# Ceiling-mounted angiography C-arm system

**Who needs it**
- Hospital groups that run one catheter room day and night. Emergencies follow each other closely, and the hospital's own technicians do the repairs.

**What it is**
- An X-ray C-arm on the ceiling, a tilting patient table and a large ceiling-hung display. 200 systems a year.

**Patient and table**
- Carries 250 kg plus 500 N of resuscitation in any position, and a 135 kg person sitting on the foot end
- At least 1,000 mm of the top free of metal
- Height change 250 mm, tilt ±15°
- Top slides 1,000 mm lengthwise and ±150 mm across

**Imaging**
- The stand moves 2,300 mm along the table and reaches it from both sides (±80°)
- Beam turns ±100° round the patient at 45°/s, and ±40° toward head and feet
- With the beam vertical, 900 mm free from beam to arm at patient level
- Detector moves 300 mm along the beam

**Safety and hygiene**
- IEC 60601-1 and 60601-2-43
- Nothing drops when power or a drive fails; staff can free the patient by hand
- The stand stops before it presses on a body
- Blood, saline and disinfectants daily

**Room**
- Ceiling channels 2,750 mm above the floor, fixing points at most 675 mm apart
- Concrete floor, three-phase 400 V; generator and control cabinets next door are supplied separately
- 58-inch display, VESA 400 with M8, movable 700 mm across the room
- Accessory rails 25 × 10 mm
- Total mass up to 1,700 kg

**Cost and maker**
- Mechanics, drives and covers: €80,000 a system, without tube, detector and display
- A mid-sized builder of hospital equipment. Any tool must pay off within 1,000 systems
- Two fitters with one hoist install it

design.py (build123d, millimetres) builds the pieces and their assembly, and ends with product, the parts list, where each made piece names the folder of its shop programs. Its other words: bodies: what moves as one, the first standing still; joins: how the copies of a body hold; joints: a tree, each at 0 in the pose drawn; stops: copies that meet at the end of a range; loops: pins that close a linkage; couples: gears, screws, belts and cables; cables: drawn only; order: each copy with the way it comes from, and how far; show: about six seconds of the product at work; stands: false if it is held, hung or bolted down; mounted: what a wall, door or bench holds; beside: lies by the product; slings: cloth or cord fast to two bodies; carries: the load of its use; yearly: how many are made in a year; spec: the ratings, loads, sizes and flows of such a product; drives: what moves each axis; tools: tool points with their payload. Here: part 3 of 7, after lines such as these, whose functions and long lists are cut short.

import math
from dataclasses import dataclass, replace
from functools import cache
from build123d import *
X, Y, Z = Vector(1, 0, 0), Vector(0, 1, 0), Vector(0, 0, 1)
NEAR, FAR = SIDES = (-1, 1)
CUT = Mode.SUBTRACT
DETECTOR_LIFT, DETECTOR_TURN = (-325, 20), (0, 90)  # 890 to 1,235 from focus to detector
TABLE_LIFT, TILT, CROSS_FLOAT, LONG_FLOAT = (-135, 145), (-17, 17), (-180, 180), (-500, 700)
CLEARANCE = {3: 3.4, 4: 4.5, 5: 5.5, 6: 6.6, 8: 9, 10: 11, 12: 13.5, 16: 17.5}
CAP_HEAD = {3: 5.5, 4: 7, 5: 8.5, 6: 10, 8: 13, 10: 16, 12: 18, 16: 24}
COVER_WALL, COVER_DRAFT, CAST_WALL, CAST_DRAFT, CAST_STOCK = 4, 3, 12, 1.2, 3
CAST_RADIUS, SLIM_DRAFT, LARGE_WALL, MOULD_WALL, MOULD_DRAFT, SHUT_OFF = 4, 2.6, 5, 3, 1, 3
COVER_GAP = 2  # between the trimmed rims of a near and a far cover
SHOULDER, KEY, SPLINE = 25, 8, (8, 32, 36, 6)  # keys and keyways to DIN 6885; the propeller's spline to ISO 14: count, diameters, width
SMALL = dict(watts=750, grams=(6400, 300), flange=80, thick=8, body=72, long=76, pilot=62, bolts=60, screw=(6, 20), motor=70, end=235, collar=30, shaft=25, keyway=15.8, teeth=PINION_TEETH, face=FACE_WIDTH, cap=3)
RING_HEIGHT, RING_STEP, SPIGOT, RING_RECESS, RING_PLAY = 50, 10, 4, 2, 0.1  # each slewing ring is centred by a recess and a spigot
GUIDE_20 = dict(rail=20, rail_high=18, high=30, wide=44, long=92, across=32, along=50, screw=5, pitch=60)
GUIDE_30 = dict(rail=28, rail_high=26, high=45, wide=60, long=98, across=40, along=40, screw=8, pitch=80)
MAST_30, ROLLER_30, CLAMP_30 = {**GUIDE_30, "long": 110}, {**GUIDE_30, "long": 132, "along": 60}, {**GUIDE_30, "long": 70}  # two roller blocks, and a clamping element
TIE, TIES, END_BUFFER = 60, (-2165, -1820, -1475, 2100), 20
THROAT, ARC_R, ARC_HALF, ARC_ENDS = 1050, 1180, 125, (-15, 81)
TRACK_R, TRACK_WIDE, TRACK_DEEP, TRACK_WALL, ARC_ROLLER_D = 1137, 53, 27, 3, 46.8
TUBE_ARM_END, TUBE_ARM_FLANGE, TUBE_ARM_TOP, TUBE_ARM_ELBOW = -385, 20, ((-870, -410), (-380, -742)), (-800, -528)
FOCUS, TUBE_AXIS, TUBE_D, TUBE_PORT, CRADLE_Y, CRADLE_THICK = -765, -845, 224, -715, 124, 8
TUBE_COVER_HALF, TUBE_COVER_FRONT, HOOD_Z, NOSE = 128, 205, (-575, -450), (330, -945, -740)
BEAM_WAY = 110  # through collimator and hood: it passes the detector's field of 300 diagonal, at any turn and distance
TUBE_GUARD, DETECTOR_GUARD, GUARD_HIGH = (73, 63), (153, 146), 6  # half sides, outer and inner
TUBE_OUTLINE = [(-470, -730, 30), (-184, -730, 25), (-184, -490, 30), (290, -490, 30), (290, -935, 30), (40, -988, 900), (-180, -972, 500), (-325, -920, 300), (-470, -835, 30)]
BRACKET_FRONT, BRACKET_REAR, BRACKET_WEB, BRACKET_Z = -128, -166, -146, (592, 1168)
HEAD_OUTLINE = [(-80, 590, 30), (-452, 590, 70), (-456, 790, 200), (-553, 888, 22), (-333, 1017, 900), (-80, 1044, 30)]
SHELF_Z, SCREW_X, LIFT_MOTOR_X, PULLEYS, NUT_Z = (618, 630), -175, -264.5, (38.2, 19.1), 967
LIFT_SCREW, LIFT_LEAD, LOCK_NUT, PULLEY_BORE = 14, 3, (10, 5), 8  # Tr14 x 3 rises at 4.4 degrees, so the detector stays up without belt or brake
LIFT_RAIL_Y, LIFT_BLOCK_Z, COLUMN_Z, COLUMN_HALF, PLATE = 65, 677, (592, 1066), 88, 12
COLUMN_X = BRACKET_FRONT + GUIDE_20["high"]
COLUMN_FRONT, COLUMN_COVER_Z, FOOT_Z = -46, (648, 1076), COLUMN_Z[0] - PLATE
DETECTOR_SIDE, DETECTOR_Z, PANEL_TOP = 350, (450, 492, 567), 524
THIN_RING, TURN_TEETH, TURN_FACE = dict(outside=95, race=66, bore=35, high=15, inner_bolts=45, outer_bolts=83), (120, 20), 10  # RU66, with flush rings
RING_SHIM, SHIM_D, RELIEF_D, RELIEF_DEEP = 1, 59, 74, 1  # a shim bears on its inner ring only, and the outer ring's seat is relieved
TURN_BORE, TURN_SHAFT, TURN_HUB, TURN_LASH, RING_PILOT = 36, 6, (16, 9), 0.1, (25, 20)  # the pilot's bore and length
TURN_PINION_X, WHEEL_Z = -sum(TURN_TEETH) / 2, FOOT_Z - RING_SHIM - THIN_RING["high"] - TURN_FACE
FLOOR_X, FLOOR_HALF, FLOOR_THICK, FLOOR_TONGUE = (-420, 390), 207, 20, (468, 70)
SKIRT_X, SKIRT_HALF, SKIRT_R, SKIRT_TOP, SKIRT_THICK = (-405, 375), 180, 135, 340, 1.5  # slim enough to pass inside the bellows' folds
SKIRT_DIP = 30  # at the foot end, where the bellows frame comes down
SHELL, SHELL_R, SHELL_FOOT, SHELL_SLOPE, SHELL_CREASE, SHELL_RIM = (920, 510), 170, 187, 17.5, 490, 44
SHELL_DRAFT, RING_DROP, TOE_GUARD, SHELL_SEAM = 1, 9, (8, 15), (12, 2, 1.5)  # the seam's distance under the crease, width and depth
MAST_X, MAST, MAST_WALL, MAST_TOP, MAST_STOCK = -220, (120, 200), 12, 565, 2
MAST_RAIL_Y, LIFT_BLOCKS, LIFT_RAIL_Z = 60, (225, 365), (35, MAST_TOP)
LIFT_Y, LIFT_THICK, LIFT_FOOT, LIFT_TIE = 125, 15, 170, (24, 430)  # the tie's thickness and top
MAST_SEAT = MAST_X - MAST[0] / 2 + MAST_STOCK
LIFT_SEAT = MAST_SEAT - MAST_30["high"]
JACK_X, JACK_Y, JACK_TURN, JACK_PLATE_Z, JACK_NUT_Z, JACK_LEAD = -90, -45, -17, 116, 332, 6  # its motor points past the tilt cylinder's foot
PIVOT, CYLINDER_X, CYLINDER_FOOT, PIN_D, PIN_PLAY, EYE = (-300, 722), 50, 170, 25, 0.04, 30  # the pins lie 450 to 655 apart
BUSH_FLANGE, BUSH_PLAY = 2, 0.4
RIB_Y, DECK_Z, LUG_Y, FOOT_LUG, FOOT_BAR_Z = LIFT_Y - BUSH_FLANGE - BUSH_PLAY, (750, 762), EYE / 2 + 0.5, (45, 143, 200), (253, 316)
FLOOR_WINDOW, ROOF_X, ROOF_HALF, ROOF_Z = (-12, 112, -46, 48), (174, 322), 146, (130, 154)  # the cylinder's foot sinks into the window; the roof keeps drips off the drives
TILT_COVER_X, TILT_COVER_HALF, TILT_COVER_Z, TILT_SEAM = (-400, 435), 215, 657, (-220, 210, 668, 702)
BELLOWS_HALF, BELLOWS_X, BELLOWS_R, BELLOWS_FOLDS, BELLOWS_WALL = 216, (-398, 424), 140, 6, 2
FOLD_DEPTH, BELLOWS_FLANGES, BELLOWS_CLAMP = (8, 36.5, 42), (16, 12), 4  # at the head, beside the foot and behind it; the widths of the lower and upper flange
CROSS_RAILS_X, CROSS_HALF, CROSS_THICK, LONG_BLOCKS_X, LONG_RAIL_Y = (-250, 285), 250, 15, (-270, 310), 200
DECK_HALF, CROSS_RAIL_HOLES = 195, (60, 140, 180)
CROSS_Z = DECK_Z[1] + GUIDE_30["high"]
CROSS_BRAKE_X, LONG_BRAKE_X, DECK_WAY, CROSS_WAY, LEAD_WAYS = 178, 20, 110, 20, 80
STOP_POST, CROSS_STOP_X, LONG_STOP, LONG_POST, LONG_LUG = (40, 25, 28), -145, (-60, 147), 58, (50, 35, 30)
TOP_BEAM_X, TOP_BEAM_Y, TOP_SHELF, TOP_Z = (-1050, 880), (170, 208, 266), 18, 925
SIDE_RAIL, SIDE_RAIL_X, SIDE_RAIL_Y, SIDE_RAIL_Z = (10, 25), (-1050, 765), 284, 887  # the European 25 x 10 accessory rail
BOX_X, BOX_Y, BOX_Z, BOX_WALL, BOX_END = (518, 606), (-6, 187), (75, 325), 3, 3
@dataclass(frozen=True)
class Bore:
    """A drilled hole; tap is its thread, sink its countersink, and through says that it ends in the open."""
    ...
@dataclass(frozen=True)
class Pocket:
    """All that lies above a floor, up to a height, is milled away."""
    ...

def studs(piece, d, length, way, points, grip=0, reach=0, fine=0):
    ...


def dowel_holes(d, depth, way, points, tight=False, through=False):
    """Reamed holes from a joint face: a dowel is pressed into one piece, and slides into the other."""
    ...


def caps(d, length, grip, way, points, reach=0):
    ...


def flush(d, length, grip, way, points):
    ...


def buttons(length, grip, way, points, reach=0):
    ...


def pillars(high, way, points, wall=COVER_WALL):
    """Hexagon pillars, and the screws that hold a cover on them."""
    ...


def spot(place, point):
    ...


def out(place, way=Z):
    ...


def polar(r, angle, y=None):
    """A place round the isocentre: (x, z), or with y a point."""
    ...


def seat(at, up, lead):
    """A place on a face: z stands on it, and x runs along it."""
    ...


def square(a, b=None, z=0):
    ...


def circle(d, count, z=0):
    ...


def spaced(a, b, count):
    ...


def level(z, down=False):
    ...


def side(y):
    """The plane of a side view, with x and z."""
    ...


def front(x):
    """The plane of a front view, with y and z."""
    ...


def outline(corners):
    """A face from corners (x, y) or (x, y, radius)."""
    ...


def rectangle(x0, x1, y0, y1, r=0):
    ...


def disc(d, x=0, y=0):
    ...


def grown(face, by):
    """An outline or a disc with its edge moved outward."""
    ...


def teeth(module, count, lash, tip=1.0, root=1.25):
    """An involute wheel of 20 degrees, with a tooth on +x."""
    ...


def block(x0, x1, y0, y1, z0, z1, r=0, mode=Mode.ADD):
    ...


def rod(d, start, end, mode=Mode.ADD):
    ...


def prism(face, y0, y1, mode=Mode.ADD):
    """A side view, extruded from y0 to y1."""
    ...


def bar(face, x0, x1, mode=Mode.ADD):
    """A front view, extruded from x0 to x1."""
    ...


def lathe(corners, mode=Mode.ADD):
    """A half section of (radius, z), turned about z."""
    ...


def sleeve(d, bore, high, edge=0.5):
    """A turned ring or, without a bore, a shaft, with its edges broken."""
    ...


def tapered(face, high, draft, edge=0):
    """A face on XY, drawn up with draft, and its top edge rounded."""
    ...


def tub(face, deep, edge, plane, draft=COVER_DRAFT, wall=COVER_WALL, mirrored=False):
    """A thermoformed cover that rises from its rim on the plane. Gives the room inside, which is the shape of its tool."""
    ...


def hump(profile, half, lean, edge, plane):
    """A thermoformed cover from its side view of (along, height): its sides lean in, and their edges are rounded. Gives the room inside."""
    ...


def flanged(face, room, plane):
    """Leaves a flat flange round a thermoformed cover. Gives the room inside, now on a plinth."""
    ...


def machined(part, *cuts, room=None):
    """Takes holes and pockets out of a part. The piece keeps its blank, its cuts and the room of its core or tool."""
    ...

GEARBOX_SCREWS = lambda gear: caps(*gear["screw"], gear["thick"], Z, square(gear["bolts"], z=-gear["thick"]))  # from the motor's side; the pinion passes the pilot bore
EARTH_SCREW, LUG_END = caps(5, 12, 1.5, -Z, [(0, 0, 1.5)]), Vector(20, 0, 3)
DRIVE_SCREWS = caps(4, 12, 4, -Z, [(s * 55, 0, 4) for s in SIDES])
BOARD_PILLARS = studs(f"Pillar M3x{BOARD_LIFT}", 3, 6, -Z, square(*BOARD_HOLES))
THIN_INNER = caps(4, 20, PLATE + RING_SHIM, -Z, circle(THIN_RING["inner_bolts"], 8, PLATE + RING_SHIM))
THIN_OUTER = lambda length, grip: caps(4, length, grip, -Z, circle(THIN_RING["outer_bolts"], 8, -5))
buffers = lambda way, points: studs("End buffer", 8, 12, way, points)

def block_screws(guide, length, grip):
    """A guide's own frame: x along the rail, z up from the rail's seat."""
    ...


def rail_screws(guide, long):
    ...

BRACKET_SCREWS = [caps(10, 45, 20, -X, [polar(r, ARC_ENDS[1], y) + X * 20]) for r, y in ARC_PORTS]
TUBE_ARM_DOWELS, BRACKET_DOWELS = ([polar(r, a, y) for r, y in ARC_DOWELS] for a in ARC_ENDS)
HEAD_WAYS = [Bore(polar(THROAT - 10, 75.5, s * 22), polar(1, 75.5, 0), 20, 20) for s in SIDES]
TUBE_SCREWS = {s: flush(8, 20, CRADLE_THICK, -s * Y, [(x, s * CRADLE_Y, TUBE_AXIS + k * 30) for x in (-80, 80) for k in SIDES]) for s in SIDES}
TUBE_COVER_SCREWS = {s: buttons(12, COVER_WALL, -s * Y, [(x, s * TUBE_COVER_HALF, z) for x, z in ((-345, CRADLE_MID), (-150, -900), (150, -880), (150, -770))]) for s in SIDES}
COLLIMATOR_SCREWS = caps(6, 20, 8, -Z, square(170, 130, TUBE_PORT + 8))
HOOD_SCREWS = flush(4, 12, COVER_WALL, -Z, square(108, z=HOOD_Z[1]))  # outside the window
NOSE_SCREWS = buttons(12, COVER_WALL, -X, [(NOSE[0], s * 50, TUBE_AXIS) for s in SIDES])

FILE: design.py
def make_x_ray_tube():
    y, at = CRADLE_Y - CRADLE_THICK, lambda x, across=0, up=0: (x, across, TUBE_AXIS + up)
    with BuildPart() as part:
        rod(TUBE_D, at(-125), at(125))  # anode housing
        rod(150, at(125), at(NOSE[0] - COVER_WALL))  # stator and end cap
        block(-100, 100, -y, y, TUBE_AXIS - 45, TUBE_AXIS + 45)
        block(-98, 98, -78, 78, TUBE_AXIS, TUBE_PORT, r=12)  # beam port
        for s in SIDES:
            rod(56, at(-190, s * 45, 35), at(-125, s * 45, 35))  # high-voltage sockets
            rod(20, at(-160, s * 40, -35), at(-125, s * 40, -35))  # coolant
        block(-14, 14, -14, 14, FOCUS + 15, TUBE_PORT, mode=CUT)
        return machined(part, [TUBE_SCREWS[s].taps() for s in SIDES], COLLIMATOR_SCREWS.taps(), NOSE_SCREWS.taps())


def make_collimator():
    top = HOOD_Z[1] - COVER_WALL
    with BuildPart() as part:
        block(-98, 98, -78, 78, TUBE_PORT, TUBE_PORT + 8, r=12)
        block(-72, 72, -85, 85, TUBE_PORT + 8, top - 45, r=10)
        block(-62, 62, -62, 62, top - 45, top, r=10)
        rod(BEAM_WAY, Z * (top - 4), Z * top, CUT)
        return machined(part, COLLIMATOR_SCREWS.holes(), HOOD_SCREWS.taps())


def make_guard(outer, inner, r, z0, z1):
    """The electrode frame and electronics of a capacitive guard, which senses a body through the cover before it."""
    with BuildPart() as part:
        block(-outer, outer, -outer, outer, z0, z1, r=r + 3)
        block(-inner, inner, -inner, inner, z0, z1, r=r, mode=CUT)
    return part.part


def make_tube_guard():
    return make_guard(*TUBE_GUARD, 11, HOOD_Z[1] - COVER_WALL - GUARD_HIGH, HOOD_Z[1] - COVER_WALL)


def make_tube_cover(s):
    with BuildPart() as part:
        room = tub(outline(TUBE_OUTLINE), TUBE_COVER_HALF - COVER_GAP / 2, 14, side(-COVER_GAP / 2), mirrored=s == FAR)
        block(-600, TUBE_ARM_END + 1, -200, 200, -1100, -400, mode=CUT)
        block(TUBE_COVER_FRONT, 400, -200, 200, -1100, -400, mode=CUT)
        block(-600, 400, -200, 200, HOOD_Z[0], -400, mode=CUT)
        return machined(part, TUBE_COVER_SCREWS[s].holes(), room=room)


def make_hood():
    low, high = HOOD_Z[0] + 1, HOOD_Z[1] - HOOD_Z[0] - 1
    with BuildPart() as part:
        room = hump([(-176, 0), (-152, 70, 90), (-92, high, 40), (118, high, 40), (182, 70, 90), (202, 0)], TUBE_COVER_HALF, 7, 28, level(low))
        return machined(part, Pocket("opening for the beam", level(HOOD_Z[1] - COVER_WALL - 0.5) * disc(BEAM_WAY), Z, 5), HOOD_SCREWS.holes(), room=room)


def make_beam_window():
    with BuildPart() as part:
        rod(139, (0, 0, 0), (0, 0, 1.5))
    return part.part


def make_nose():
    (x, low, high), rear, half = NOSE, TUBE_COVER_FRONT + 0.5, TUBE_COVER_HALF
    plane = Plane((rear, 0, 0), x_dir=Z, z_dir=X)
    with BuildPart() as part:
        room = hump([(low - 12, 0), (low + 9, x - rear, 20), (high, x - rear, 20), (high + 7, 0)], half - 2, COVER_DRAFT, 14, plane)
        return machined(part, NOSE_SCREWS.holes(), room=flanged(rectangle(low - 14, HOOD_Z[0], -half, half), room, plane))


# ---------------------------------------------------------------- Detector head

LIFT_BLOCK_PLACES = [Plane((COLUMN_X, s * LIFT_RAIL_Y, LIFT_BLOCK_Z), x_dir=Z, z_dir=-X).location for s in SIDES]
LIFT_STOPS = (LIFT_BLOCK_Z - GUIDE_20["long"] / 2 - DETECTOR_LIFT[1], LIFT_BLOCK_Z + GUIDE_20["long"] / 2 - DETECTOR_LIFT[0])
LIFT_RAIL = LIFT_STOPS[1] - LIFT_STOPS[0]
LIFT_RAIL_PLACES = [Plane((COLUMN_X, s * LIFT_RAIL_Y, sum(LIFT_STOPS) / 2), x_dir=Z, z_dir=-X).location for s in SIDES]
LIFT_BLOCK_SCREWS, LIFT_RAIL_SCREWS = block_screws(GUIDE_20, 25, BRACKET_FRONT - BRACKET_WEB), rail_screws(GUIDE_20, LIFT_RAIL)
LIFT_STOP_SCREWS = caps(10, 16, 0, X, [(COLUMN_X, k * (LIFT_RAIL_Y - 19), z + s * CAP_HEAD[10] / 2) for z, s in zip(LIFT_STOPS, SIDES) for k in SIDES])  # their heads end the stroke
SHELF_HALF = ARC_HALF - COVER_WALL
SHELF_SCREWS = flush(6, 30, BRACKET_FRONT - BRACKET_WEB, -X, [(BRACKET_FRONT, y, sum(SHELF_Z) / 2) for y in (-92, -32, 32, 92)])
SUPPORT_SCREWS = caps(4, 12, 5, -Z, [(SCREW_X + x, y, z) for x, y, z in circle(42, 4, SHELF_Z[1] + 5)])
WASHER = 1.6
TIE_MOUNTS, TIE_DROP = [seat((BRACKET_WEB, s * 75, 860), -X, -Z) for s in SIDES], 16  # for the cables that come up the arc
TIE_STUD = studs("Cable tie", 5, 8, -Z, [(0, 0, 0)])
LIFT_MOTOR_SCREWS = caps(4, 20, PLATE + WASHER, Z, [(LIFT_MOTOR_X + x, y, z) for x, y, z in circle(46, 4, SHELF_Z[0] - WASHER)])
NUT_BLOCK_HIGH, NUT_TONGUE, SLOT, PULLEY_Z = 27, 5, 11.5, 599  # the slots are too narrow for a finger
COLUMN_WAY, LOCK_NUT_Z = (30, NUT_Z + 13), PULLEY_Z + 14.5
NUT_SCREWS = caps(4, 20, 10, -Z, [(SCREW_X, s * 16, NUT_Z + NUT_BLOCK_HIGH + 10) for s in SIDES])
TONGUE_SCREWS = caps(5, 25, PLATE, -X, [(COLUMN_X + PLATE, 0, NUT_Z + z) for z in (7, 20)])
HEAD_PILLAR = (-400, 900)
HEAD_COVER_SCREWS = {s: buttons(12, COVER_WALL, -s * Y, [*((x, s * ARC_HALF, sum(SHELF_Z) / 2) for x in (-200, -380)), (HEAD_PILLAR[0], s * ARC_HALF, HEAD_PILLAR[1])]) for s in SIDES}
HEAD_DRIVES, HEAD_BOARD = [Pos(-350, s * 60, SHELF_Z[1]) for s in SIDES], Pos(-232, -80, SHELF_Z[1])
COLUMN_COVER = pillars(COLUMN_FRONT - COVER_WALL - COLUMN_X - PLATE, -X, [(COLUMN_X + PLATE, s * 35, z) for s in SIDES for z in (730, 1030)])
FOOT_SCREWS = flush(6, 30, PLATE, Z, [(COLUMN_X + PLATE / 2, y, FOOT_Z) for y in (-75, -30, 30, 75)])
TURN_MOTOR_SCREWS = caps(3, 16, PLATE, Z, [(TURN_PINION_X, s * 9.5, FOOT_Z) for s in SIDES])
TURNTABLE_SCREWS = buttons(12, 4, -Z, [(65, s * 70, COLUMN_Z[0] + 4) for s in SIDES])
THIN_RING_PLACE = Pos(0, 0, FOOT_Z - RING_SHIM)
TURN_ROTOR, SET_SCREW_Z = Pos(TURN_PINION_X, 0, WHEEL_Z) * Rot(0, 0, 180 / TURN_TEETH[1]), TURN_FACE + TURN_HUB[1] / 2
DETECTOR_SCREWS = THIN_OUTER(30, 10 + TURN_FACE).on(THIN_RING_PLACE)
DETECTOR_COVER = pillars(DETECTOR_Z[2] - COVER_WALL - PANEL_TOP, -Z, square(150, z=PANEL_TOP))
GUARD_WAY = PANEL_TOP + 12
SENSOR_COVER_SCREWS = flush(4, 12, COVER_WALL, Z, square(256, z=DETECTOR_Z[0]))

def make_detector_bracket():
    (low, high), a = BRACKET_Z, ARC_ENDS[1]
    with BuildPart() as part:
        block(-190, BRACKET_FRONT, -ARC_HALF, ARC_HALF, low, high)
        facing = lambda name, x, way, face, deep: Pocket(name, front(x) * face, way, deep)
        return machined(part, facing("back", BRACKET_REAR, -X, rectangle(-160, 160, low - 30, 1030), 25), facing("pocket", BRACKET_WEB, -X, rectangle(-105, 105, low + 6, 1026, 11), 21),
                        Pocket("joint face at the arc", Plane(polar(0, a, 0), x_dir=polar(1, a, 0), z_dir=polar(1, a - 90, 0)) * rectangle(THROAT - 30, 1230, -160, 160), polar(1, a - 90, 0), 32),
                        [facing("slot for the nut block or the cables", BRACKET_WEB - 0.5, X, rectangle(y - SLOT / 2, y + SLOT / 2, NUT_Z + DETECTOR_LIFT[0] - 8, 1024, 5.5), 19) for y in (0, COLUMN_WAY[0])],
                        [facing("way for the rollers", -190.5, X, rectangle(s * (ARC_HALF - TRACK_DEEP), s * 160, 1092, 1160, 9), 63) for s in SIDES],
                        [s.seats(45) for s in BRACKET_SCREWS], [s.holes(0, 22) for s in BRACKET_SCREWS], [LIFT_BLOCK_SCREWS.on(p).holes() for p in LIFT_BLOCK_PLACES], SHELF_SCREWS.holes(),
                        [TIE_STUD.on(p).taps() for p in TIE_MOUNTS], dowel_holes(10, 18, X, BRACKET_DOWELS))


def make_shelf():
    half = [(BRACKET_WEB, 98), (BRACKET_REAR - 1, 98), (BRACKET_REAR - 1, SHELF_HALF), (-416, SHELF_HALF)]
    with BuildPart() as part:
        extrude(level(SHELF_Z[0]) * outline([*half, *((x, -y) for x, y in half[::-1])]), PLATE, dir=Z)
        slack = [Bore(Vector(p.X, p.Y, SHELF_Z[1]), -Z, d, PLATE) for p, d in ((X * LIFT_MOTOR_X, 33), *((p, 6) for p in LIFT_MOTOR_SCREWS.points))]  # the servo slides to tension the belt
        return machined(part, Bore(Vector(SCREW_X, 0, SHELF_Z[1]), -Z, 34, PLATE, ream=True), slack, SHELF_SCREWS.taps(), SUPPORT_SCREWS.taps(PLATE), [HEAD_COVER_SCREWS[s].taps()[:2] for s in SIDES],
                        [DRIVE_SCREWS.on(p).taps(PLATE) for p in HEAD_DRIVES], BOARD_PILLARS.on(HEAD_BOARD).taps(PLATE))


def make_cover_tie():
    return make_post(2 * SHELF_HALF)


def make_head_cover(s):
    with BuildPart() as part:
        room = tub(outline(HEAD_OUTLINE), ARC_HALF - COVER_GAP / 2, 12, side(-COVER_GAP / 2), draft=SLIM_DRAFT, mirrored=s == FAR)
        block(BRACKET_REAR - 0.5, 0, -200, 200, 500, 1200, mode=CUT)
        return machined(part, HEAD_COVER_SCREWS[s].holes(), HEAD_WAYS[s > 0], room=room)


def make_lift_screw():
    """Its end is turned for the bearing, the lock nut and the pulley."""
    r, journal, seat, shoulder, top = LIFT_SCREW / 2, LOCK_NUT[0] / 2, PULLEY_BORE / 2, SHELF_Z[1] + 10.05, 1026
    with BuildPart() as part:
        lathe([(0, PULLEY_Z), (seat, PULLEY_Z), (seat, LOCK_NUT_Z - 0.5), (journal, LOCK_NUT_Z - 0.5), (journal, shoulder), (r, shoulder), (r, top - 1), (r - 1, top), (0, top)])
    return part.part


def make_lift_nut():
    at = lambda z: (SCREW_X, 0, NUT_Z + NUT_BLOCK_HIGH + z)
    with BuildPart() as part:
        rod(40, at(0), at(NUT_SCREWS.grip))
        block(SCREW_X - 15, SCREW_X + 15, -25, 25, NUT_Z, NUT_Z + 50, mode=Mode.INTERSECT)
        rod(23.96, at(-20), at(0))
        rod(LIFT_SCREW + 0.1, at(-20), at(NUT_SCREWS.grip), CUT)
        return machined(part, NUT_SCREWS.holes())


def make_nut_block():
    half = [(SCREW_X - 18, 24, 5), (SCREW_X + 20, 24, 3), (SCREW_X + 20, NUT_TONGUE, 8.5), (COLUMN_X, NUT_TONGUE)]
    with BuildPart() as part:
        extrude(level(NUT_Z) * outline([*half, *((c[0], -c[1], *c[2:]) for c in half[::-1])]), NUT_BLOCK_HIGH, dir=Z)
        return machined(part, Bore(Vector(SCREW_X, 0, NUT_Z + NUT_BLOCK_HIGH), -Z, 24, NUT_BLOCK_HIGH, ream=True), NUT_SCREWS.taps(), TONGUE_SCREWS.taps())


def make_screw_support():
    at = lambda z: (SCREW_X, 0, z)
    with BuildPart() as part:
        block(SCREW_X - 21, SCREW_X + 21, -21, 21, SHELF_Z[1], SHELF_Z[1] + 10, r=4)
        rod(33.96, at(LOCK_NUT_Z + LOCK_NUT[1]), at(SHELF_Z[1]))
        rod(10.05, at(PULLEY_Z), at(SHELF_Z[1] + 10), CUT)
        return machined(part, SUPPORT_SCREWS.holes(), SUPPORT_SCREWS.seats(5, 7.5))


def make_small_servo():
    x, z = LIFT_MOTOR_X, SHELF_Z[1]
    with BuildPart() as part:
        block(x - 21, x + 21, -21, 21, z, z + 8, r=3)
        extrude(level(z + 4) * outline([(x + a, b) for a, b in ((-7, -20), (7, -20), (20, -7), (20, 7), (7, 20), (-7, 20), (-20, 7), (-20, -7))]), 105, dir=Z)
        rod(36, (x, 0, z + 109), (x, 0, z + 135))
        rod(29.96, (x, 0, z - 2.5), (x, 0, z))
        rod(8.1, (x, 0, z - 3), (x, 0, z + 30), CUT)
        return machined(part, LIFT_MOTOR_SCREWS.taps(8))


def make_servo_shaft():
    with BuildPart() as part:
        rod(8, Z * PULLEY_Z, Z * (SHELF_Z[1] + 29.9))
    return part.part


def make_pulley(d, bore):
    with BuildPart() as part:
        lathe([(bore / 2, 0), (d / 2 + 1.5, 0), (d / 2 + 1.5, 1.5), (d / 2, 1.5), (d / 2, 12.5), (d / 2 + 1.5, 12.5), (d / 2 + 1.5, 14), (bore / 2, 14)])
    return part.part


def make_belt():
    with BuildPart() as part:
        for thick, mode in ((3, Mode.ADD), (0.04, CUT)):
            big, small = (d / 2 + thick / 2 for d in PULLEYS)
            lean = (big - small) / (SCREW_X - LIFT_MOTOR_X)
            touch = lambda x, r, s: (x - r * lean, s * r * math.sqrt(1 - lean**2))
            with BuildSketch(level(PULLEY_Z + 2.5)):
                with BuildLine():
                    ThreePointArc(touch(SCREW_X, big, -1), (SCREW_X + big, 0), touch(SCREW_X, big, 1))
                    ThreePointArc(touch(LIFT_MOTOR_X, small, -1), (LIFT_MOTOR_X - small, 0), touch(LIFT_MOTOR_X, small, 1))
                    for s in SIDES:
                        Line(touch(SCREW_X, big, s), touch(LIFT_MOTOR_X, small, s))
                make_face()
            extrude(amount=9, dir=Z, mode=mode)
    return part.part


def make_column_plate():
    with BuildPart() as part:
        block(COLUMN_X, COLUMN_X + PLATE, -COLUMN_HALF, COLUMN_HALF, *COLUMN_Z)
        return machined(part, [LIFT_RAIL_SCREWS.on(p).taps(PLATE) for p in LIFT_RAIL_PLACES], LIFT_STOP_SCREWS.taps(PLATE), TONGUE_SCREWS.holes(), COLUMN_COVER[0].taps(PLATE), FOOT_SCREWS.taps(),
                        Bore(Vector(COLUMN_X + PLATE, *COLUMN_WAY), -X, 20, PLATE))


def make_column_cover():
    low, high = COLUMN_COVER_Z
    rear = BRACKET_FRONT + 3.5
    with BuildPart() as part:
        room = tub(rectangle(-118, 118, low - 70, high, 22), COLUMN_FRONT - rear, 12, front(rear), draft=SLIM_DRAFT)
        block(-200, 0, -200, 200, low - 200, low, mode=CUT)
        return machined(part, COLUMN_COVER[1].holes(), room=room)


def make_foot_plate():
    with BuildPart() as part:
        extrude(level(FOOT_Z) * outline([(COLUMN_X, -COLUMN_HALF), (90, -COLUMN_HALF, 25), (90, COLUMN_HALF, 25), (COLUMN_X, COLUMN_HALF)]), PLATE, dir=Z)
        return machined(part, FOOT_SCREWS.holes(), THIN_INNER.on(THIN_RING_PLACE).holes(0, PLATE), TURN_MOTOR_SCREWS.holes(), TURNTABLE_SCREWS.taps(PLATE),
                        Bore(Vector(0, 0, COLUMN_Z[0]), -Z, THIN_RING["bore"] - 0.09, PLATE, ream=True), Bore(Vector(TURN_PINION_X, 0, COLUMN_Z[0]), -Z, 12, PLATE, ream=True))


def make_ring_pilot():
    """Is pressed into the foot plate, and centres the bearing."""
    return make_spacer(THIN_RING["bore"] - 0.02, *RING_PILOT)


def make_turntable_cover():
    """Steps up round the column, and over the cable and the screw heads."""
    low, top, rear = DETECTOR_Z[2] + 4, COLUMN_Z[0] + COVER_WALL, BRACKET_FRONT + 6
    steps = ((114, 116, 30, top), (COLUMN_FRONT + 1, 115, 22, COLUMN_COVER_Z[0] + 20), (38, 38, 14, top + 24))  # front, half width, corner, height
    with BuildPart() as part:
        rooms = [tub(rectangle(rear - 50 + 4 * k, x, -half, half, r), z - low, 6, level(low)) for k, (x, half, r, z) in enumerate(steps)]
        add(rooms, mode=CUT)
        block(-300, rear, -200, 200, 500, 700, mode=CUT)
        block(-300, 200, -200, 200, COLUMN_COVER_Z[0] - 1, 700, mode=CUT)
        return machined(part, TURNTABLE_SCREWS.holes(), room=rooms[0] + rooms[1:])


def make_turn_motor():
    at = lambda z: (TURN_PINION_X, 0, COLUMN_Z[0] + z)
    with BuildPart() as part:
        rod(11.97, at(-3), at(0))
        rod(28, at(0), at(45))
        rod(26, at(45), at(115))
        rod(6.1, at(-3), at(20), CUT)
        return machined(part, TURN_MOTOR_SCREWS.taps())


def make_turn_wheel():
    with BuildPart() as part:
        extrude(teeth(1, TURN_TEETH[0], TURN_LASH), TURN_FACE + RING_RECESS, dir=Z)
        rod(TURN_BORE, (0, 0, 0), (0, 0, TURN_FACE + RING_RECESS), CUT)
        return machined(part, Pocket("recess for the bearing", level(TURN_FACE) * disc(THIN_RING["outside"] + 0.04), Z, RING_RECESS + 1),
                        Pocket("relief for the inner ring", level(TURN_FACE - RELIEF_DEEP) * disc(RELIEF_D), Z, RELIEF_DEEP + 1), DETECTOR_SCREWS.on(Pos(0, 0, -WHEEL_Z)).holes(10))


def turn_pinion_blank():
    (d, long), r, tip = TURN_HUB, TURN_SHAFT / 2, TURN_TEETH[1] / 2 + 1
    top = TURN_FACE + long
    return [(r + 0.5, 0), (tip, 0), (tip, TURN_FACE), (d / 2, TURN_FACE), (d / 2, top - 0.5), (d / 2 - 0.5, top), (r + 0.5, top), (r, top - 0.5), (r, 0.5)]


def make_turn_pinion():
    with BuildPart() as part:
        extrude(teeth(1, TURN_TEETH[1], TURN_LASH), TURN_FACE, dir=Z)
        rod(TURN_HUB[0], Z * TURN_FACE, Z * (TURN_FACE + TURN_HUB[1]))
        lathe(turn_pinion_blank(), Mode.INTERSECT)
        return machined(part, Bore(Vector(-TURN_HUB[0] / 2, 0, SET_SCREW_Z), X, 3, (TURN_HUB[0] - TURN_SHAFT) / 2, tap=True))


def make_turn_shaft():
    with BuildPart() as part:
        rod(TURN_SHAFT - 0.02, (0, 0, 0), Z * (COLUMN_Z[0] + 19.9 - WHEEL_Z))
        block(-5, 0.5 - TURN_SHAFT / 2, -5, 5, 0, TURN_FACE + TURN_HUB[1], mode=CUT)  # flat for the set screw
    return part.part


def make_set_screw():
    with BuildPart() as part:
        lathe([(0, -5), (1.15, -5), (1.5, -4.65), (1.5, 0), (0, 0)])
    return part.part


def make_flat_detector():
    with BuildPart() as part:
        block(-145, 145, -145, 145, DETECTOR_Z[0] + COVER_WALL, PANEL_TOP, r=15)
        rod(100, Z * PANEL_TOP, Z * WHEEL_Z)
        rod(36, Z * (PANEL_TOP + 5), Z * WHEEL_Z, CUT)
        rod(10, Z * GUARD_WAY, Z * GUARD_WAY + X * 50, CUT)  # way for the guard's lead
        return machined(part, DETECTOR_SCREWS.taps(), DETECTOR_COVER[0].taps(), SENSOR_COVER_SCREWS.taps())


def make_detector_cover():
    half = DETECTOR_SIDE / 2
    with BuildPart() as part:
        room = tub(rectangle(-half, half, -half, half, 28), DETECTOR_Z[2] - DETECTOR_Z[1], 10, level(DETECTOR_Z[1]), draft=SLIM_DRAFT)
        return machined(part, Pocket("opening for the turntable", level(DETECTOR_Z[2] - COVER_WALL - 0.5) * disc(172), Z, 5), DETECTOR_COVER[1].holes(), room=room)


def make_sensor_cover():
    half = DETECTOR_SIDE / 2 - 1
    with BuildPart() as part:
        room = tub(rectangle(-half, half, -half, half, 40), DETECTOR_Z[1] - DETECTOR_Z[0] - 0.5, 8, level(DETECTOR_Z[1] - 0.5, down=True), draft=18)
        return machined(part, SENSOR_COVER_SCREWS.holes(), room=room)


def make_detector_guard():
    return make_guard(*DETECTOR_GUARD, 16, DETECTOR_Z[0] + COVER_WALL, DETECTOR_Z[0] + COVER_WALL + GUARD_HIGH)


# ---------------------------------------------------------------- Pedestal

CREASE = Pos(0, 0, SHELL_CREASE) * Rot(0, SHELL_SLOPE, 0)
SLOPE = Pos(0, 0, -RING_DROP) * CREASE  # the seat of the bellows ring
RING_PLATE = 3
FLANGE_TOP = RING_PLATE + BELLOWS_WALL
BELLOWS_ENDS = [round(x / math.cos(math.radians(SHELL_SLOPE)) - FLANGE_TOP * math.tan(math.radians(SHELL_SLOPE)), 1) for x in BELLOWS_X]  # along the slope
BELLOWS_CORNERS = [(x - k * BELLOWS_R, k) for x, k in zip(BELLOWS_ENDS, SIDES)]
BELLOWS_SCREWS = caps(4, 12, FLANGE_TOP, Z, [Vector(x, s * (BELLOWS_HALF - BELLOWS_R)) + Vector(k * (BELLOWS_R + 9), 0).rotate(Axis.Z, k * s * a) for x, k in BELLOWS_CORNERS for s in SIDES for a in (0, 45, 90)]
                      + [Vector(x, s * (BELLOWS_HALF + 9)) for x in spaced(BELLOWS_CORNERS[0][0], BELLOWS_CORNERS[1][0], 5)[1:-1] for s in SIDES])
MAST_RAIL = LIFT_RAIL_Z[1] - LIFT_RAIL_Z[0]
MAST_RAILS = [seat((MAST_SEAT, s * MAST_RAIL_Y, sum(LIFT_RAIL_Z) / 2), -X, Z) for s in SIDES]
MAST_BLOCKS = [seat((MAST_SEAT, s * MAST_RAIL_Y, z), -X, Z) for s in SIDES for z in LIFT_BLOCKS]  # the overhang presses and pulls them square to their seats, with 17 kN at most
MAST_RAIL_SCREWS, BLOCK_SCREWS, MAST_BLOCK_SCREWS = rail_screws(MAST_30, MAST_RAIL), block_screws(GUIDE_30, 25, LIFT_THICK), block_screws(MAST_30, 35, LIFT_TIE[0])
LIFT_TIE_SCREWS = {s: caps(8, 45, LIFT_TIE[0], X, [(LIFT_SEAT - LIFT_TIE[0], s * (LIFT_Y + LIFT_THICK / 2), z) for z in spaced(LIFT_FOOT + 15, LIFT_TIE[1] - 15, 5)]) for s in SIDES}
FIXTURE_HOLES, MAST_HOLES, TIE_HOLES = [(-280, 230), (-280, 520), (-60, 420)], (110, 290, 470), (200, 400)  # for welding and milling the lift frame and the mast
NUT_PLATE, MAST_FRONT = 20, MAST_X + MAST[0] / 2
UPPER_STOPS = caps(12, 16, 0, -X, [(MAST_FRONT, s * 50, JACK_NUT_Z + NUT_PLATE + TABLE_LIFT[1] + CAP_HEAD[12] / 2) for s in SIDES])  # their heads end the stroke
LOWER_STOP = studs("Buffer", 5, 8, -Z, [(MAST_X, s * (LIFT_Y + LIFT_THICK / 2), FLOOR_THICK) for s in SIDES])
ANCHORS = caps(12, 40, FLOOR_THICK, -Z, [(x, s * y, FLOOR_THICK) for x, y in ((-362, 120), (140, 160)) for s in SIDES])  # M12 floor anchors
JACK, JACK_THICK, JACK_MOTOR = Pos(JACK_X, JACK_Y, JACK_PLATE_Z), 15, Rot(0, 0, JACK_TURN)
JACK_SCREWS = caps(10, 130, JACK_PLATE_Z + JACK_THICK - FLOOR_THICK, -Z, square(100, 130, JACK_THICK))
THRUST_SCREWS = caps(8, 40, 30, -Z, [(0, s * 52, JACK_THICK + 30) for s in SIDES])
JACK_NUT_SCREWS = caps(8, 30, 12, Z, [Vector(JACK_X, JACK_Y, JACK_NUT_Z - 12) + (Y * s * 32.5).rotate(Axis.Z, a) for s in SIDES for a in (-45, 0, 45)])  # flange to DIN 69051
TABLE_DRIVES, TABLE_BOARD = [Pos(245, s * 85, FLOOR_THICK) for s in SIDES], Pos(245, 0, FLOOR_THICK)
ROOF_PILLARS = pillars(ROOF_Z[1] - COVER_WALL - FLOOR_THICK, -Z, [(x, s * 130, FLOOR_THICK) for x in (222, 300) for s in SIDES])
SKIRT_BLOCKS = [Pos(x, s * (SKIRT_HALF - SKIRT_THICK), FLOOR_THICK) * Rot(0, 0, 90 - s * 90) for x in (-200, 200) for s in SIDES]
SKIRT_SCREW = buttons(12, SKIRT_THICK, -Y, [(0, SKIRT_THICK, 25)])
RING_SCREWS = caps(6, 20, RING_PLATE, -Z, [(x, s * (LIFT_Y + LIFT_THICK / 2), RING_PLATE) for x in (-185, -20) for s in SIDES]).on(SLOPE)
OUTLET_SCREWS = buttons(12, COVER_WALL, -Z, [(415, s * 59, FLOOR_THICK + COVER_WALL) for s in SIDES])
BRACKET_THICK, BOX_BRACKET, BOX_WAY = 5, (95, 28, 4, 385), 19
BOX_BRACKET_SCREWS = caps(6, 20, BRACKET_THICK, -X, [(FLOOR_TONGUE[0] + BRACKET_THICK, s * 45, 12) for s in SIDES])
BOX_PILLARS = pillars(BOX_X[0] - FLOOR_TONGUE[0] - BRACKET_THICK, -X, [(FLOOR_TONGUE[0] + BRACKET_THICK, y, z) for y in (20, 65) for z in (150, 250)], BOX_WALL)
BRACKET_BLOCK = (40, 5, 85, 330, 380)  # its thickness, y and z
BRACKET_BLOCK_SCREWS = caps(5, 45, BRACKET_BLOCK[0], -X, [(FLOOR_TONGUE[0] + BRACKET_THICK + BRACKET_BLOCK[0], y, sum(BRACKET_BLOCK[3:]) / 2) for y in (20, 70)])
BOX_ENTRY = Vector(BOX_X[0], 135, 150)
BUS_GLAND, *GLANDS = [Vector(335, y, FLOOR_THICK) for y in (-25, 20, 60)]  # over the floor trench
FLOOR_EARTH, LIFT_EARTH = seat((170, 150, FLOOR_THICK), Z, X), seat((60, LIFT_Y, 400), -Y, X)
CYLINDER_SOCKET, PIN_WAY = (40, 78, 225), PIN_D + 2  # the way is for the cylinder's upper pin and its driver
BOX_MID = (sum(BOX_X) / 2, sum(BOX_Z) / 2)
SOCKETS = [(s * 18, 32 * k) for s, rows in zip(SIDES, ((2, 1, 0, -1, -2), (2, 1, -1))) for k in rows]
BRACKET_SLOTS = [rectangle(-45, 45, 185, 197, 5), rectangle(-10, 10, 68, 112, 5)]
BOX_PORT = 116  # the screw ports' distance from the middle
PANEL_SCREWS = {s: buttons(12, BOX_END, -s * Y, [(BOX_MID[0], y + s * BOX_END, BOX_MID[1] + k * BOX_PORT) for k in SIDES]) for s, y in zip(SIDES, BOX_Y)}


def make_floor_plate():
    (x0, x1), (tip, tongue) = FLOOR_X, FLOOR_TONGUE
    half = [(x0, FLOOR_HALF, 150), (x1, FLOOR_HALF, 130), (x1, tongue, 5), (tip, tongue, 8)]
    with BuildPart() as part:
        with BuildSketch():
            add(outline([*half, *((x, -y, r) for x, y, r in half[::-1])]))
            add(rectangle(SKIRT_X[1] + 15, tip + 20, -12, 12, 11), mode=CUT)  # way for the connection box's cable
            add(rectangle(*FLOOR_WINDOW, 10), mode=CUT)
        extrude(amount=FLOOR_THICK)
        return machined(part, ANCHORS.holes(), JACK_SCREWS.on(JACK).taps(FLOOR_THICK), LOWER_STOP.taps(), [DRIVE_SCREWS.on(p).taps() for p in TABLE_DRIVES],
                        BOARD_PILLARS.on(TABLE_BOARD).taps(), ROOF_PILLARS[0].taps(), OUTLET_SCREWS.taps(FLOOR_THICK), BOX_BRACKET_SCREWS.taps(),
                        [Bore(p, -Z, d, FLOOR_THICK, tap=True, fine=1.5) for p, d in zip((BUS_GLAND, *GLANDS), (25, 16, 16))], EARTH_SCREW.on(FLOOR_EARTH).taps())


def make_mast():
    """Both rails lie in one plane, against the shoulders of seats that are milled after welding."""
    shoulder = MAST_RAIL_Y - MAST_30["rail"] / 2
    with BuildPart() as part:
        with BuildSketch(level(FLOOR_THICK)):
            with Locations((MAST_X, 0)):
                RectangleRounded(*MAST, 2 * MAST_WALL)
                RectangleRounded(*(side - 2 * MAST_WALL for side in MAST), MAST_WALL, mode=CUT)
        extrude(amount=MAST_TOP - FLOOR_THICK)
        seats = [Pocket("seat of a rail", front(MAST_SEAT) * rectangle(s * shoulder, s * MAST[1], LIFT_RAIL_Z[0] - 8.5, MAST_TOP + 30, 8.5), -X, MAST_STOCK + 1) for s in SIDES]
        fixture = [Bore(Vector(MAST_X + s * MAST[0] / 2, 0, z), -s * X, CLEARANCE[8], MAST_WALL) for s in SIDES for z in MAST_HOLES]
        return machined(part, seats, fixture, [MAST_RAIL_SCREWS.on(p).taps(MAST_WALL - MAST_STOCK) for p in MAST_RAILS], UPPER_STOPS.taps(MAST_WALL))


def make_skirt_block():
    with BuildPart() as part:
        block(-10, 10, -20, 0, 0, 40)
        return machined(part, SKIRT_SCREW.taps(20))


def make_skirt():
    """With the table raised and its four screws out, it slides up into the shell and opens the way to the drives."""
    (x0, x1), t = SKIRT_X, SKIRT_THICK
    with BuildPart() as part:
        block(x0, x1, -SKIRT_HALF, SKIRT_HALF, FLOOR_THICK, SKIRT_TOP, r=SKIRT_R)
        block(x0 + t, x1 - t, t - SKIRT_HALF, SKIRT_HALF - t, FLOOR_THICK, SKIRT_TOP, r=SKIRT_R - t, mode=CUT)
        corner, low = x1 - SKIRT_R, SKIRT_TOP - SKIRT_DIP
        prism(outline([(corner - 2 * SKIRT_DIP, SKIRT_TOP), (corner - SKIRT_DIP, low), (x1, low), (x1, SKIRT_TOP)]), -SKIRT_HALF, SKIRT_HALF, CUT)
        return machined(part, [SKIRT_SCREW.on(p).holes() for p in SKIRT_BLOCKS])


def make_jack_plate():
    with BuildPart() as part:
        block(-66, 66, -78, 78, 0, JACK_THICK, r=8)
        return machined(part, Bore(Z * JACK_THICK, -Z, SMALL["pilot"], JACK_THICK, ream=True), GEARBOX_SCREWS(SMALL).on(JACK_MOTOR).taps(JACK_THICK), JACK_SCREWS.holes(0, JACK_THICK), THRUST_SCREWS.taps(JACK_THICK))


def make_spacer(d, bore, high):
    with BuildPart() as part:
        sleeve(d, bore, high)
    return part.part


def make_jack_post():
    return make_spacer(22, CLEARANCE[10], JACK_PLATE_Z - FLOOR_THICK)


def make_shaft_cap():
    return make_spacer(36, CLEARANCE[8], 4)


def make_rail_post():
    return make_spacer(14, CLEARANCE[6], SIDE_RAIL_Y - TOP_BEAM_Y[2])


def make_thrust_bearing():
    with BuildPart() as part:
        block(-40, 40, -64, 64, JACK_THICK, JACK_THICK + 30, r=20)
        rod(72, Z * JACK_THICK, Z * 55)
        rod(40.05, Z * JACK_THICK, Z * 55, CUT)
        return machined(part, THRUST_SCREWS.holes())


def make_jack_screw():
    """Its end is bored and keyed for the gearmotor's shaft."""
    r = SMALL["shaft"] / 2
    with BuildPart() as part:
        lathe([(r, SHOULDER + 1.5), (r + 1.5, SHOULDER), (20, SHOULDER), (20, 55.05), (24, 55.05), (24, 64), (16, 64), (16, 423), (15, 424), (0, 424), (0, 52), (r, 52)])
        block(0, SMALL["keyway"], -KEY / 2, KEY / 2, SHOULDER, 52, mode=CUT)
    return part.part


def make_jack_nut():
    at = lambda z: (JACK_X, JACK_Y, JACK_NUT_Z + z)
    with BuildPart() as part:
        rod(80, at(-12), at(0))
        block(JACK_X - 31, JACK_X + 31, JACK_Y - 45, JACK_Y + 45, JACK_NUT_Z - 12, JACK_NUT_Z, mode=Mode.INTERSECT)
        rod(49.98, at(0), at(62))
        rod(32.1, at(-12), at(62), CUT)
        return machined(part, JACK_NUT_SCREWS.holes())


def make_lift_side(s):
    on_slope = lambda x: (spot(SLOPE, (x, 0, 0)).X, spot(SLOPE, (x, 0, 0)).Z)
    (x, z), outside = PIVOT, s * (LIFT_Y + LIFT_THICK)
    shape = [(x - 25, LIFT_FOOT), (-170, LIFT_FOOT, 10), (-100, FOOT_BAR_Z[0], 20), (120, FOOT_BAR_Z[0], 10), (*on_slope(126), 10), (*on_slope(-222), 10), (x + 24, z + 25, 24), (x - 25, z + 25, 24)]
    with BuildPart() as part:
        prism(outline(shape), s * LIFT_Y, outside)
        edge = Pocket("seat of the tie", side(s * (LIFT_Y - 0.5)) * rectangle(LIFT_SEAT - 40, LIFT_SEAT, LIFT_FOOT - 30, LIFT_TIE[1] + 12, 8.5), s * Y, LIFT_THICK + 1)
        pins = [Bore(Vector(px, outside, pz), -s * Y, d, LIFT_THICK, ream=d == PIN_D) for px, pz, d in ((x, z, PIN_D), *((*p, CLEARANCE[8]) for p in FIXTURE_HOLES))]
        return machined(part, edge, pins, LIFT_TIE_SCREWS[s].taps(), [h for h in RING_SCREWS.taps() if h.at.Y * s > 0], EARTH_SCREW.on(LIFT_EARTH).taps(LIFT_THICK) if s == FAR else [])


def make_nut_plate():
    """The nut finds its place on the screw before its flange is tightened."""
    with BuildPart() as part:
        block(MAST_FRONT + 4, JACK_X + 55, -LIFT_Y, LIFT_Y, JACK_NUT_Z, JACK_NUT_Z + NUT_PLATE)
        return machined(part, Bore(Vector(JACK_X, JACK_Y, JACK_NUT_Z + NUT_PLATE), -Z, 51, NUT_PLATE), JACK_NUT_SCREWS.taps(NUT_PLATE))


def make_lift_tie():
    """The four roller blocks and the lift sides bear on two seats that are milled in one plane."""
    half, (thick, top) = LIFT_Y + LIFT_THICK + 2, LIFT_TIE
    with BuildPart() as part:
        block(LIFT_SEAT - thick, LIFT_SEAT + 1, -half, half, LIFT_FOOT, top)
        seats = [Pocket("seat of the blocks", front(LIFT_SEAT) * rectangle(s * 20, s * (half + 30), LIFT_FOOT - 30, top + 30), X, 2) for s in SIDES]
        fixture = [Bore(Vector(LIFT_SEAT - thick, 0, z), X, CLEARANCE[8], thick + 1) for z in TIE_HOLES]
        return machined(part, seats, fixture, [MAST_BLOCK_SCREWS.on(p).holes(0, thick + 1) for p in MAST_BLOCKS], [LIFT_TIE_SCREWS[s].holes(0, thick + 1) for s in SIDES])


def make_foot_bar():
    """Spans the lift frame, and reaches down to the lugs of the cylinder's foot."""
    (low, high), leg = FOOT_BAR_Z, LUG_Y + LIFT_THICK
    half = [(LIFT_Y, high, 0), (LIFT_Y, low, 0), (leg, low, 5), (leg, FOOT_LUG[1], 0)]
    with BuildPart() as part:
        bar(outline([*half, *((-y, z, r) for y, z, r in half[::-1])]), -PLATE / 2, PLATE / 2)
    return part.part


def make_lug(shape, z):
    """One of two plates that hold a pin close beside the cylinder's eye."""
    with BuildPart() as part:
        prism(shape, 0, LIFT_THICK)
        return machined(part, Bore(Vector(0, 0, z), Y, PIN_D, LIFT_THICK, ream=True))


def make_foot_lug():
    return make_lug(rectangle(-FOOT_LUG[0], *FOOT_LUG), CYLINDER_FOOT)


def make_rod_lug():
    return make_lug(outline([(-42, DECK_Z[0]), (-28, PIVOT[1] - 32, 25), (28, PIVOT[1] - 32, 25), (42, DECK_Z[0])]), PIVOT[1])


def make_cylinder_pin():
    return make_pivot_shaft(LUG_Y + LIFT_THICK)


def make_pivot_shaft(half=LIFT_Y + LIFT_THICK):
    with BuildPart() as part:
        sleeve(PIN_D - PIN_PLAY, 0, 2 * half, 1)
        return machined(part, [Bore(Z * z, way, 8, 18, tap=True, through=False) for z, way in ((0, Z), (2 * half, -Z))])


def make_pivot_bush():
    bore, seat_r, long = PIN_D / 2 + 0.03, 15.04, BUSH_FLANGE + LIFT_THICK  # 0.08 tight in the rib
    with BuildPart() as part:
        lathe([(bore, 0), (19, 0), (19, BUSH_FLANGE), (seat_r, BUSH_FLANGE), (seat_r, long - 0.5), (14.5, long), (bore, long)])
    return part.part


def make_cylinder_body():
    """Stands on its lower eye; the motor lies beside the tube, with its socket on the side."""
    gears, tube, (_, motor, socket) = (32, 95), 395, CYLINDER_SOCKET
    with BuildPart() as part:
        rod(52, (0, -EYE / 2, 0), (0, EYE / 2, 0))
        block(-20, 20, -EYE / 2, EYE / 2, 0, gears[0])
        block(-38, 38, -38, motor + 38, *gears, r=20)
        rod(70, Z * gears[1], Z * tube)
        rod(66, (0, motor, gears[1]), (0, motor, socket + 20))
        rod(22, (0, motor, socket), CYLINDER_SOCKET)
        rod(35.1, Z * gears[1], Z * tube, CUT)
        rod(PIN_D + 0.02, (0, -EYE, 0), (0, EYE, 0), CUT)
    return part.part


def make_cylinder_rod():
    with BuildPart() as part:
        rod(48, (0, -EYE / 2, 0), (0, EYE / 2, 0))
        block(-14, 14, -EYE / 2, EYE / 2, -40, 0)
        rod(35, (0, 0, -350), (0, 0, -40))
        rod(PIN_D + 0.02, (0, -EYE, 0), (0, EYE, 0), CUT)
    return part.part


def make_drip_roof():
    with BuildPart() as part:
        room = tub(rectangle(*ROOF_X, -ROOF_HALF, ROOF_HALF, 20), ROOF_Z[1] - ROOF_Z[0], 8, level(ROOF_Z[0]))
        return machined(part, ROOF_PILLARS[1].holes(), room=room)

def shell_upright(wall, foot):
    (long, wide), spread = SHELL, (SHELL_FOOT - foot) * math.tan(math.radians(SHELL_DRAFT)) - wall
    return Pos(0, 0, foot) * tapered(grown(rectangle(-long / 2, long / 2, -wide / 2, wide / 2, SHELL_R), spread), 620, SHELL_DRAFT)


def shell_seam():
    """The floor of the seam that runs round the shell under its crease, in lines and arcs."""
    plane = Plane(CREASE * Pos(0, 0, -SHELL_SEAM[0]))
    section = plane.to_local_coords((shell_upright(SHELL_SEAM[2], SHELL_FOOT) & plane * rectangle(-600, 600, -600, 600)).faces()[0])
    arcs = lambda e: [Edge.make_three_point_arc(*(e @ ((k + t) / 2) for t in (0, 0.5, 1))) for k in range(2)]
    return Face(Wire([part for e in section.edges() for part in ([e] if e.geom_type == GeomType.LINE else arcs(e))]))


def shell_body(wall, foot):
    """The pedestal's shell: a drafted wall under a sloping, bevelled rim."""
    (long, wide), bevel, upright = SHELL, 36, shell_upright(wall, foot)
    drop, reach = 480, (long / 2 - 4) / math.cos(math.radians(SHELL_SLOPE))
    rim = grown(rectangle(-reach + 2, reach + 6, 5 - wide / 2, wide / 2 - 5, SHELL_R), drop * math.tan(math.radians(bevel)) - wall / math.cos(math.radians(bevel)))
    shell = (upright & CREASE * Pos(0, 0, -drop) * tapered(rim, drop + SHELL_RIM - wall, bevel)).solids()[0]
    top = shell.faces().sort_by(Axis(CREASE.position, spot(CREASE, Z) - CREASE.position))[-1]
    bevels = [f for f in shell.faces() if f != top and set(f.edges()) & set(top.edges())]
    return shell.fillet(16 - wall, [e for e in shell.edges() if sum(e in f.edges() for f in bevels) == 1])


def make_pedestal_shell():
    with BuildPart() as part:
        add(shell_body(0, SHELL_FOOT))
        add(room := shell_body(LARGE_WALL, SHELL_FOOT - 12), mode=CUT)
        seam = Pocket("seam", CREASE * Pos(0, 0, -SHELL_SEAM[0]) * (rectangle(-600, 600, -400, 400) - shell_seam()).faces()[0], out(CREASE), SHELL_SEAM[1])
        return machined(part, seam, Pocket("opening for the bellows", level(370) * rectangle(-415, 440, -BELLOWS_HALF - 4, BELLOWS_HALF + 4, BELLOWS_R), Z, 330), room=room)


def make_toe_guard():
    """A safety edge round the shell's rim: a foot under it stops the lift within 4 mm."""
    (long, wide), (thick, high) = SHELL, TOE_GUARD
    with BuildPart() as part:
        for inset, mode in ((0, Mode.ADD), (thick, CUT)):
            block(inset - long / 2, long / 2 - inset, inset - wide / 2, wide / 2 - inset, SHELL_FOOT - high, SHELL_FOOT, r=SHELL_R - inset, mode=mode)
        fillet(part.edges().group_by(Axis.Z)[0], 3)
    return part.part


def make_bellows_ring():
    """Carries the shell and the bellows on the lift frame."""
    half = [(-395, 193, 125), (-205, 193, 5), (-205, LIFT_Y - 5, 8), (0, LIFT_Y - 5, 8), (0, 193, 5), (412, 193, 135)]
    wall = lambda x: SHELL[1] / 2 - LARGE_WALL - (spot(SLOPE, (x, 0, RING_PLATE)).Z - SHELL_FOOT) * math.tan(math.radians(SHELL_DRAFT))
    with BuildPart() as part:
        with BuildSketch():
            add(outline([(x, s * k * wall(x), SHELL_R + 10) for x, s in ((-465, 1), (470, -1)) for k in SIDES]))
            add(outline([*half, *((x, -y, r) for x, y, r in half[::-1])]), mode=CUT)
        extrude(amount=RING_PLATE)
        return machined(part, RING_SCREWS.on(SLOPE.inverse()).holes(), BELLOWS_SCREWS.holes(0, RING_PLATE))


def bellows_sections(wall):
    """Folds that fan out from a line before the pedestal. They deepen as they spread, and still have slack at the full head-down tilt."""
    foot, top, count, sections = SLOPE.position.Z + FLANGE_TOP / math.cos(math.radians(SHELL_SLOPE)), TILT_COVER_Z - 0.05, 2 * BELLOWS_FOLDS, []
    hinge = (foot - top) / math.tan(math.radians(SHELL_SLOPE))
    for k in range(count + 1):
        angle, inset = SHELL_SLOPE * (1 - k / count), wall + 7 * (k == count)
        head, flank, tail = (inset + depth * (k % 2) for depth in FOLD_DEPTH)
        x0, x1 = ((x - hinge) / math.cos(math.radians(angle)) for x in (BELLOWS_X[0] + head, BELLOWS_X[1] - tail))
        corners = [(x0, head - BELLOWS_HALF), (x1, flank - BELLOWS_HALF), (x1, BELLOWS_HALF - flank), (x0, BELLOWS_HALF - head)]
        sections.append(Pos(hinge, 0, top) * Rot(0, angle, 0) * outline([(*c, BELLOWS_R - inset) for c in corners]))
    return sections


def bellows_body(wall):
    return Solid.make_loft([s.outer_wire() for s in bellows_sections(wall)], ruled=True)


def bellows_foot(by):
    """The outline of the lowest fold, on the slope and grown by so much."""
    return grown(rectangle(*BELLOWS_ENDS, -BELLOWS_HALF, BELLOWS_HALF, BELLOWS_R), by)


def make_bellows():
    """Its lower flange is clamped on the ring, and its upper one is bonded to the frame."""
    (lower, upper), t = BELLOWS_FLANGES, BELLOWS_WALL
    with BuildPart() as room:
        add(bellows_body(t))
        extrude(bellows_sections(t)[0], 2 * t, dir=-Z)
        extrude((level(TILT_COVER_Z - 0.05) * rectangle(-500, 500, -300, 300) - bellows_sections(upper)[-1]).faces()[0], t, dir=-Z, mode=CUT)
    with BuildPart() as part:
        add(bellows_body(0))
        extrude(SLOPE * Pos(0, 0, RING_PLATE) * bellows_foot(lower), t, dir=out(SLOPE))
        add(room.part, mode=CUT)
        return machined(part, BELLOWS_SCREWS.on(SLOPE).holes(RING_PLATE), room=room.part)


def make_bellows_clamp():
    with BuildPart() as part:
        with BuildSketch(level(FLANGE_TOP)):
            add(bellows_foot(BELLOWS_FLANGES[0]))
            add(bellows_foot(2), mode=CUT)
        extrude(amount=BELLOWS_CLAMP)
        return machined(part, BELLOWS_SCREWS.taps(BELLOWS_CLAMP))


def make_outlet_hood():
    x, plane = SKIRT_X[1] + 1, level(FLOOR_THICK)
    with BuildPart() as part:
        room = flanged(rectangle(x - 40, 452, -68, 68), tub(rectangle(x - 38, 450, -52, 52, 16), 125, 8, plane), plane)
        block(0, x, -200, 200, 0, 200, mode=CUT)
        return machined(part, OUTLET_SCREWS.holes(), room=room)


def make_box_bracket():
    (half, lip, low, high), x, t = BOX_BRACKET, FLOOR_TONGUE[0], BRACKET_THICK
    corners = [(x + lip, half), (x, half, 2 * t), (x, -half, 2 * t), (x + lip, -half), (x + lip, t - half), (x + t, t - half, t), (x + t, half - t, t), (x + lip, half - t)]
    with BuildPart() as part:
        extrude(level(low) * outline(corners), high - low, dir=Z)
        for slot in BRACKET_SLOTS:
            bar(slot, x, x + t, CUT)
        return machined(part, BOX_BRACKET_SCREWS.holes(), BOX_PILLARS[0].taps(t), BRACKET_BLOCK_SCREWS.taps(t), Bore(Vector(x + t, 0, BOX_WAY), -X, 20, t))


def make_bracket_block():
    x = FLOOR_TONGUE[0] + BRACKET_THICK
    with BuildPart() as part:
        block(x, x + BRACKET_BLOCK[0], *BRACKET_BLOCK[1:])
        return machined(part, BRACKET_BLOCK_SCREWS.holes())


def box_face(inset=0):
    return rectangle(BOX_X[0] + inset, BOX_X[1] - inset, BOX_Z[0] + inset, BOX_Z[1] - inset, (BOX_X[1] - BOX_X[0]) / 2 - inset - 0.5)


def make_connection_box():
    with BuildPart() as part:
        with BuildSketch(side(BOX_Y[0])):
            add(box_face())
            add(box_face(BOX_WALL), mode=CUT)
            with Locations(*((BOX_MID[0], BOX_MID[1] + k * (BOX_PORT + 1)) for k in SIDES)):
                RectangleRounded(12, 15, 2.5)
        extrude(amount=BOX_Y[1] - BOX_Y[0], dir=Y)
        return machined(part, BOX_PILLARS[1].holes(), [Bore(Vector(BOX_X[1], p.Y, p.Z), -X, 10.5, BOX_WALL) for p in BOX_PILLARS[1].points], [PANEL_SCREWS[s].taps() for s in SIDES],
                        Bore(BOX_ENTRY, X, 20, BOX_WALL))


def make_socket_panel():
    with BuildPart() as part:
        prism(box_face(), BOX_Y[0] - BOX_END, BOX_Y[0])
        return machined(part, PANEL_SCREWS[NEAR].holes(), [Bore(Vector(BOX_MID[0] + x, BOX_Y[0] - BOX_END, BOX_MID[1] + z), Y, 16, BOX_END, tap=True, fine=1) for x, z in SOCKETS])


def make_box_end():
    with BuildPart() as part:
        prism(box_face(), BOX_Y[1], BOX_Y[1] + BOX_END)
        return machined(part, PANEL_SCREWS[FAR].holes())


def make_socket():
    with BuildPart() as part:
        lathe([(0, -18), (8, -18), (8, 0), (11, 0), (11, 3), (9.5, 4), (7, 4), (7, -6), (0, -6)])
    return part.part


# ---------------------------------------------------------------- Tilt frame and floats

PIVOT_HALF = LIFT_Y + LIFT_THICK
SHAFTS = {"pivot": (*PIVOT, PIVOT_HALF), "foot": (CYLINDER_X, CYLINDER_FOOT, LUG_Y + LIFT_THICK), "head": (CYLINDER_X, PIVOT[1], LUG_Y + LIFT_THICK)}  # x, z, half length
SHAFT_SCREWS = {name: {s: caps(8, 20, 4, -s * Y, [(x, s * (half + 4), z)]) for s in SIDES} for name, (x, z, half) in SHAFTS.items()}
CROSS_RAILS = [seat((x, 0, DECK_Z[1]), Z, Y) for x in CROSS_RAILS_X]  # the blocks ride under the middle of the top, so its float puts no roll moment on them
CROSS_BRAKE = seat((CROSS_BRAKE_X, 0, DECK_Z[1]), Z, Y)
CROSS_RAIL = ROLLER_30["long"] + CROSS_FLOAT[1] - CROSS_FLOAT[0]
CROSS_RAIL_SCREWS = caps(8, 30, 17, -Z, [(s * x, 0, 17) for x in CROSS_RAIL_HOLES for s in SIDES])
CROSS_BLOCK_SCREWS = block_screws(ROLLER_30, 25, CROSS_THICK)
FLOAT_SENSORS = [seat((CROSS_BRAKE_X, 52, CROSS_Z), -Z, X), seat((LONG_BRAKE_X - 70, -LONG_RAIL_Y, CROSS_Z + CROSS_THICK), Z, Y)]  # each 1 mm from a rail
TILT_SENSOR, LEVEL_SWITCH = (seat((225, s * 60, DECK_Z[0]), -Z, X) for s in SIDES)
FLOAT_BOARD, SMALL_SENSOR_SCREWS = seat((310, 0, DECK_Z[0]), -Z, X), caps(4, 12, 4, -Z, [(s * 17, 0, 4) for s in SIDES])
STOP_REACH, CROSS_TOP = STOP_POST[1] / 2 + END_BUFFER, CROSS_Z + CROSS_THICK
LONG_BUFFERS = [buffers(-s * Y, [(0, s * STOP_POST[1] / 2, LONG_POST - 12)]) for s in SIDES]
CROSS_STOP_PLACE = Pos(CROSS_STOP_X, 0, DECK_Z[1])
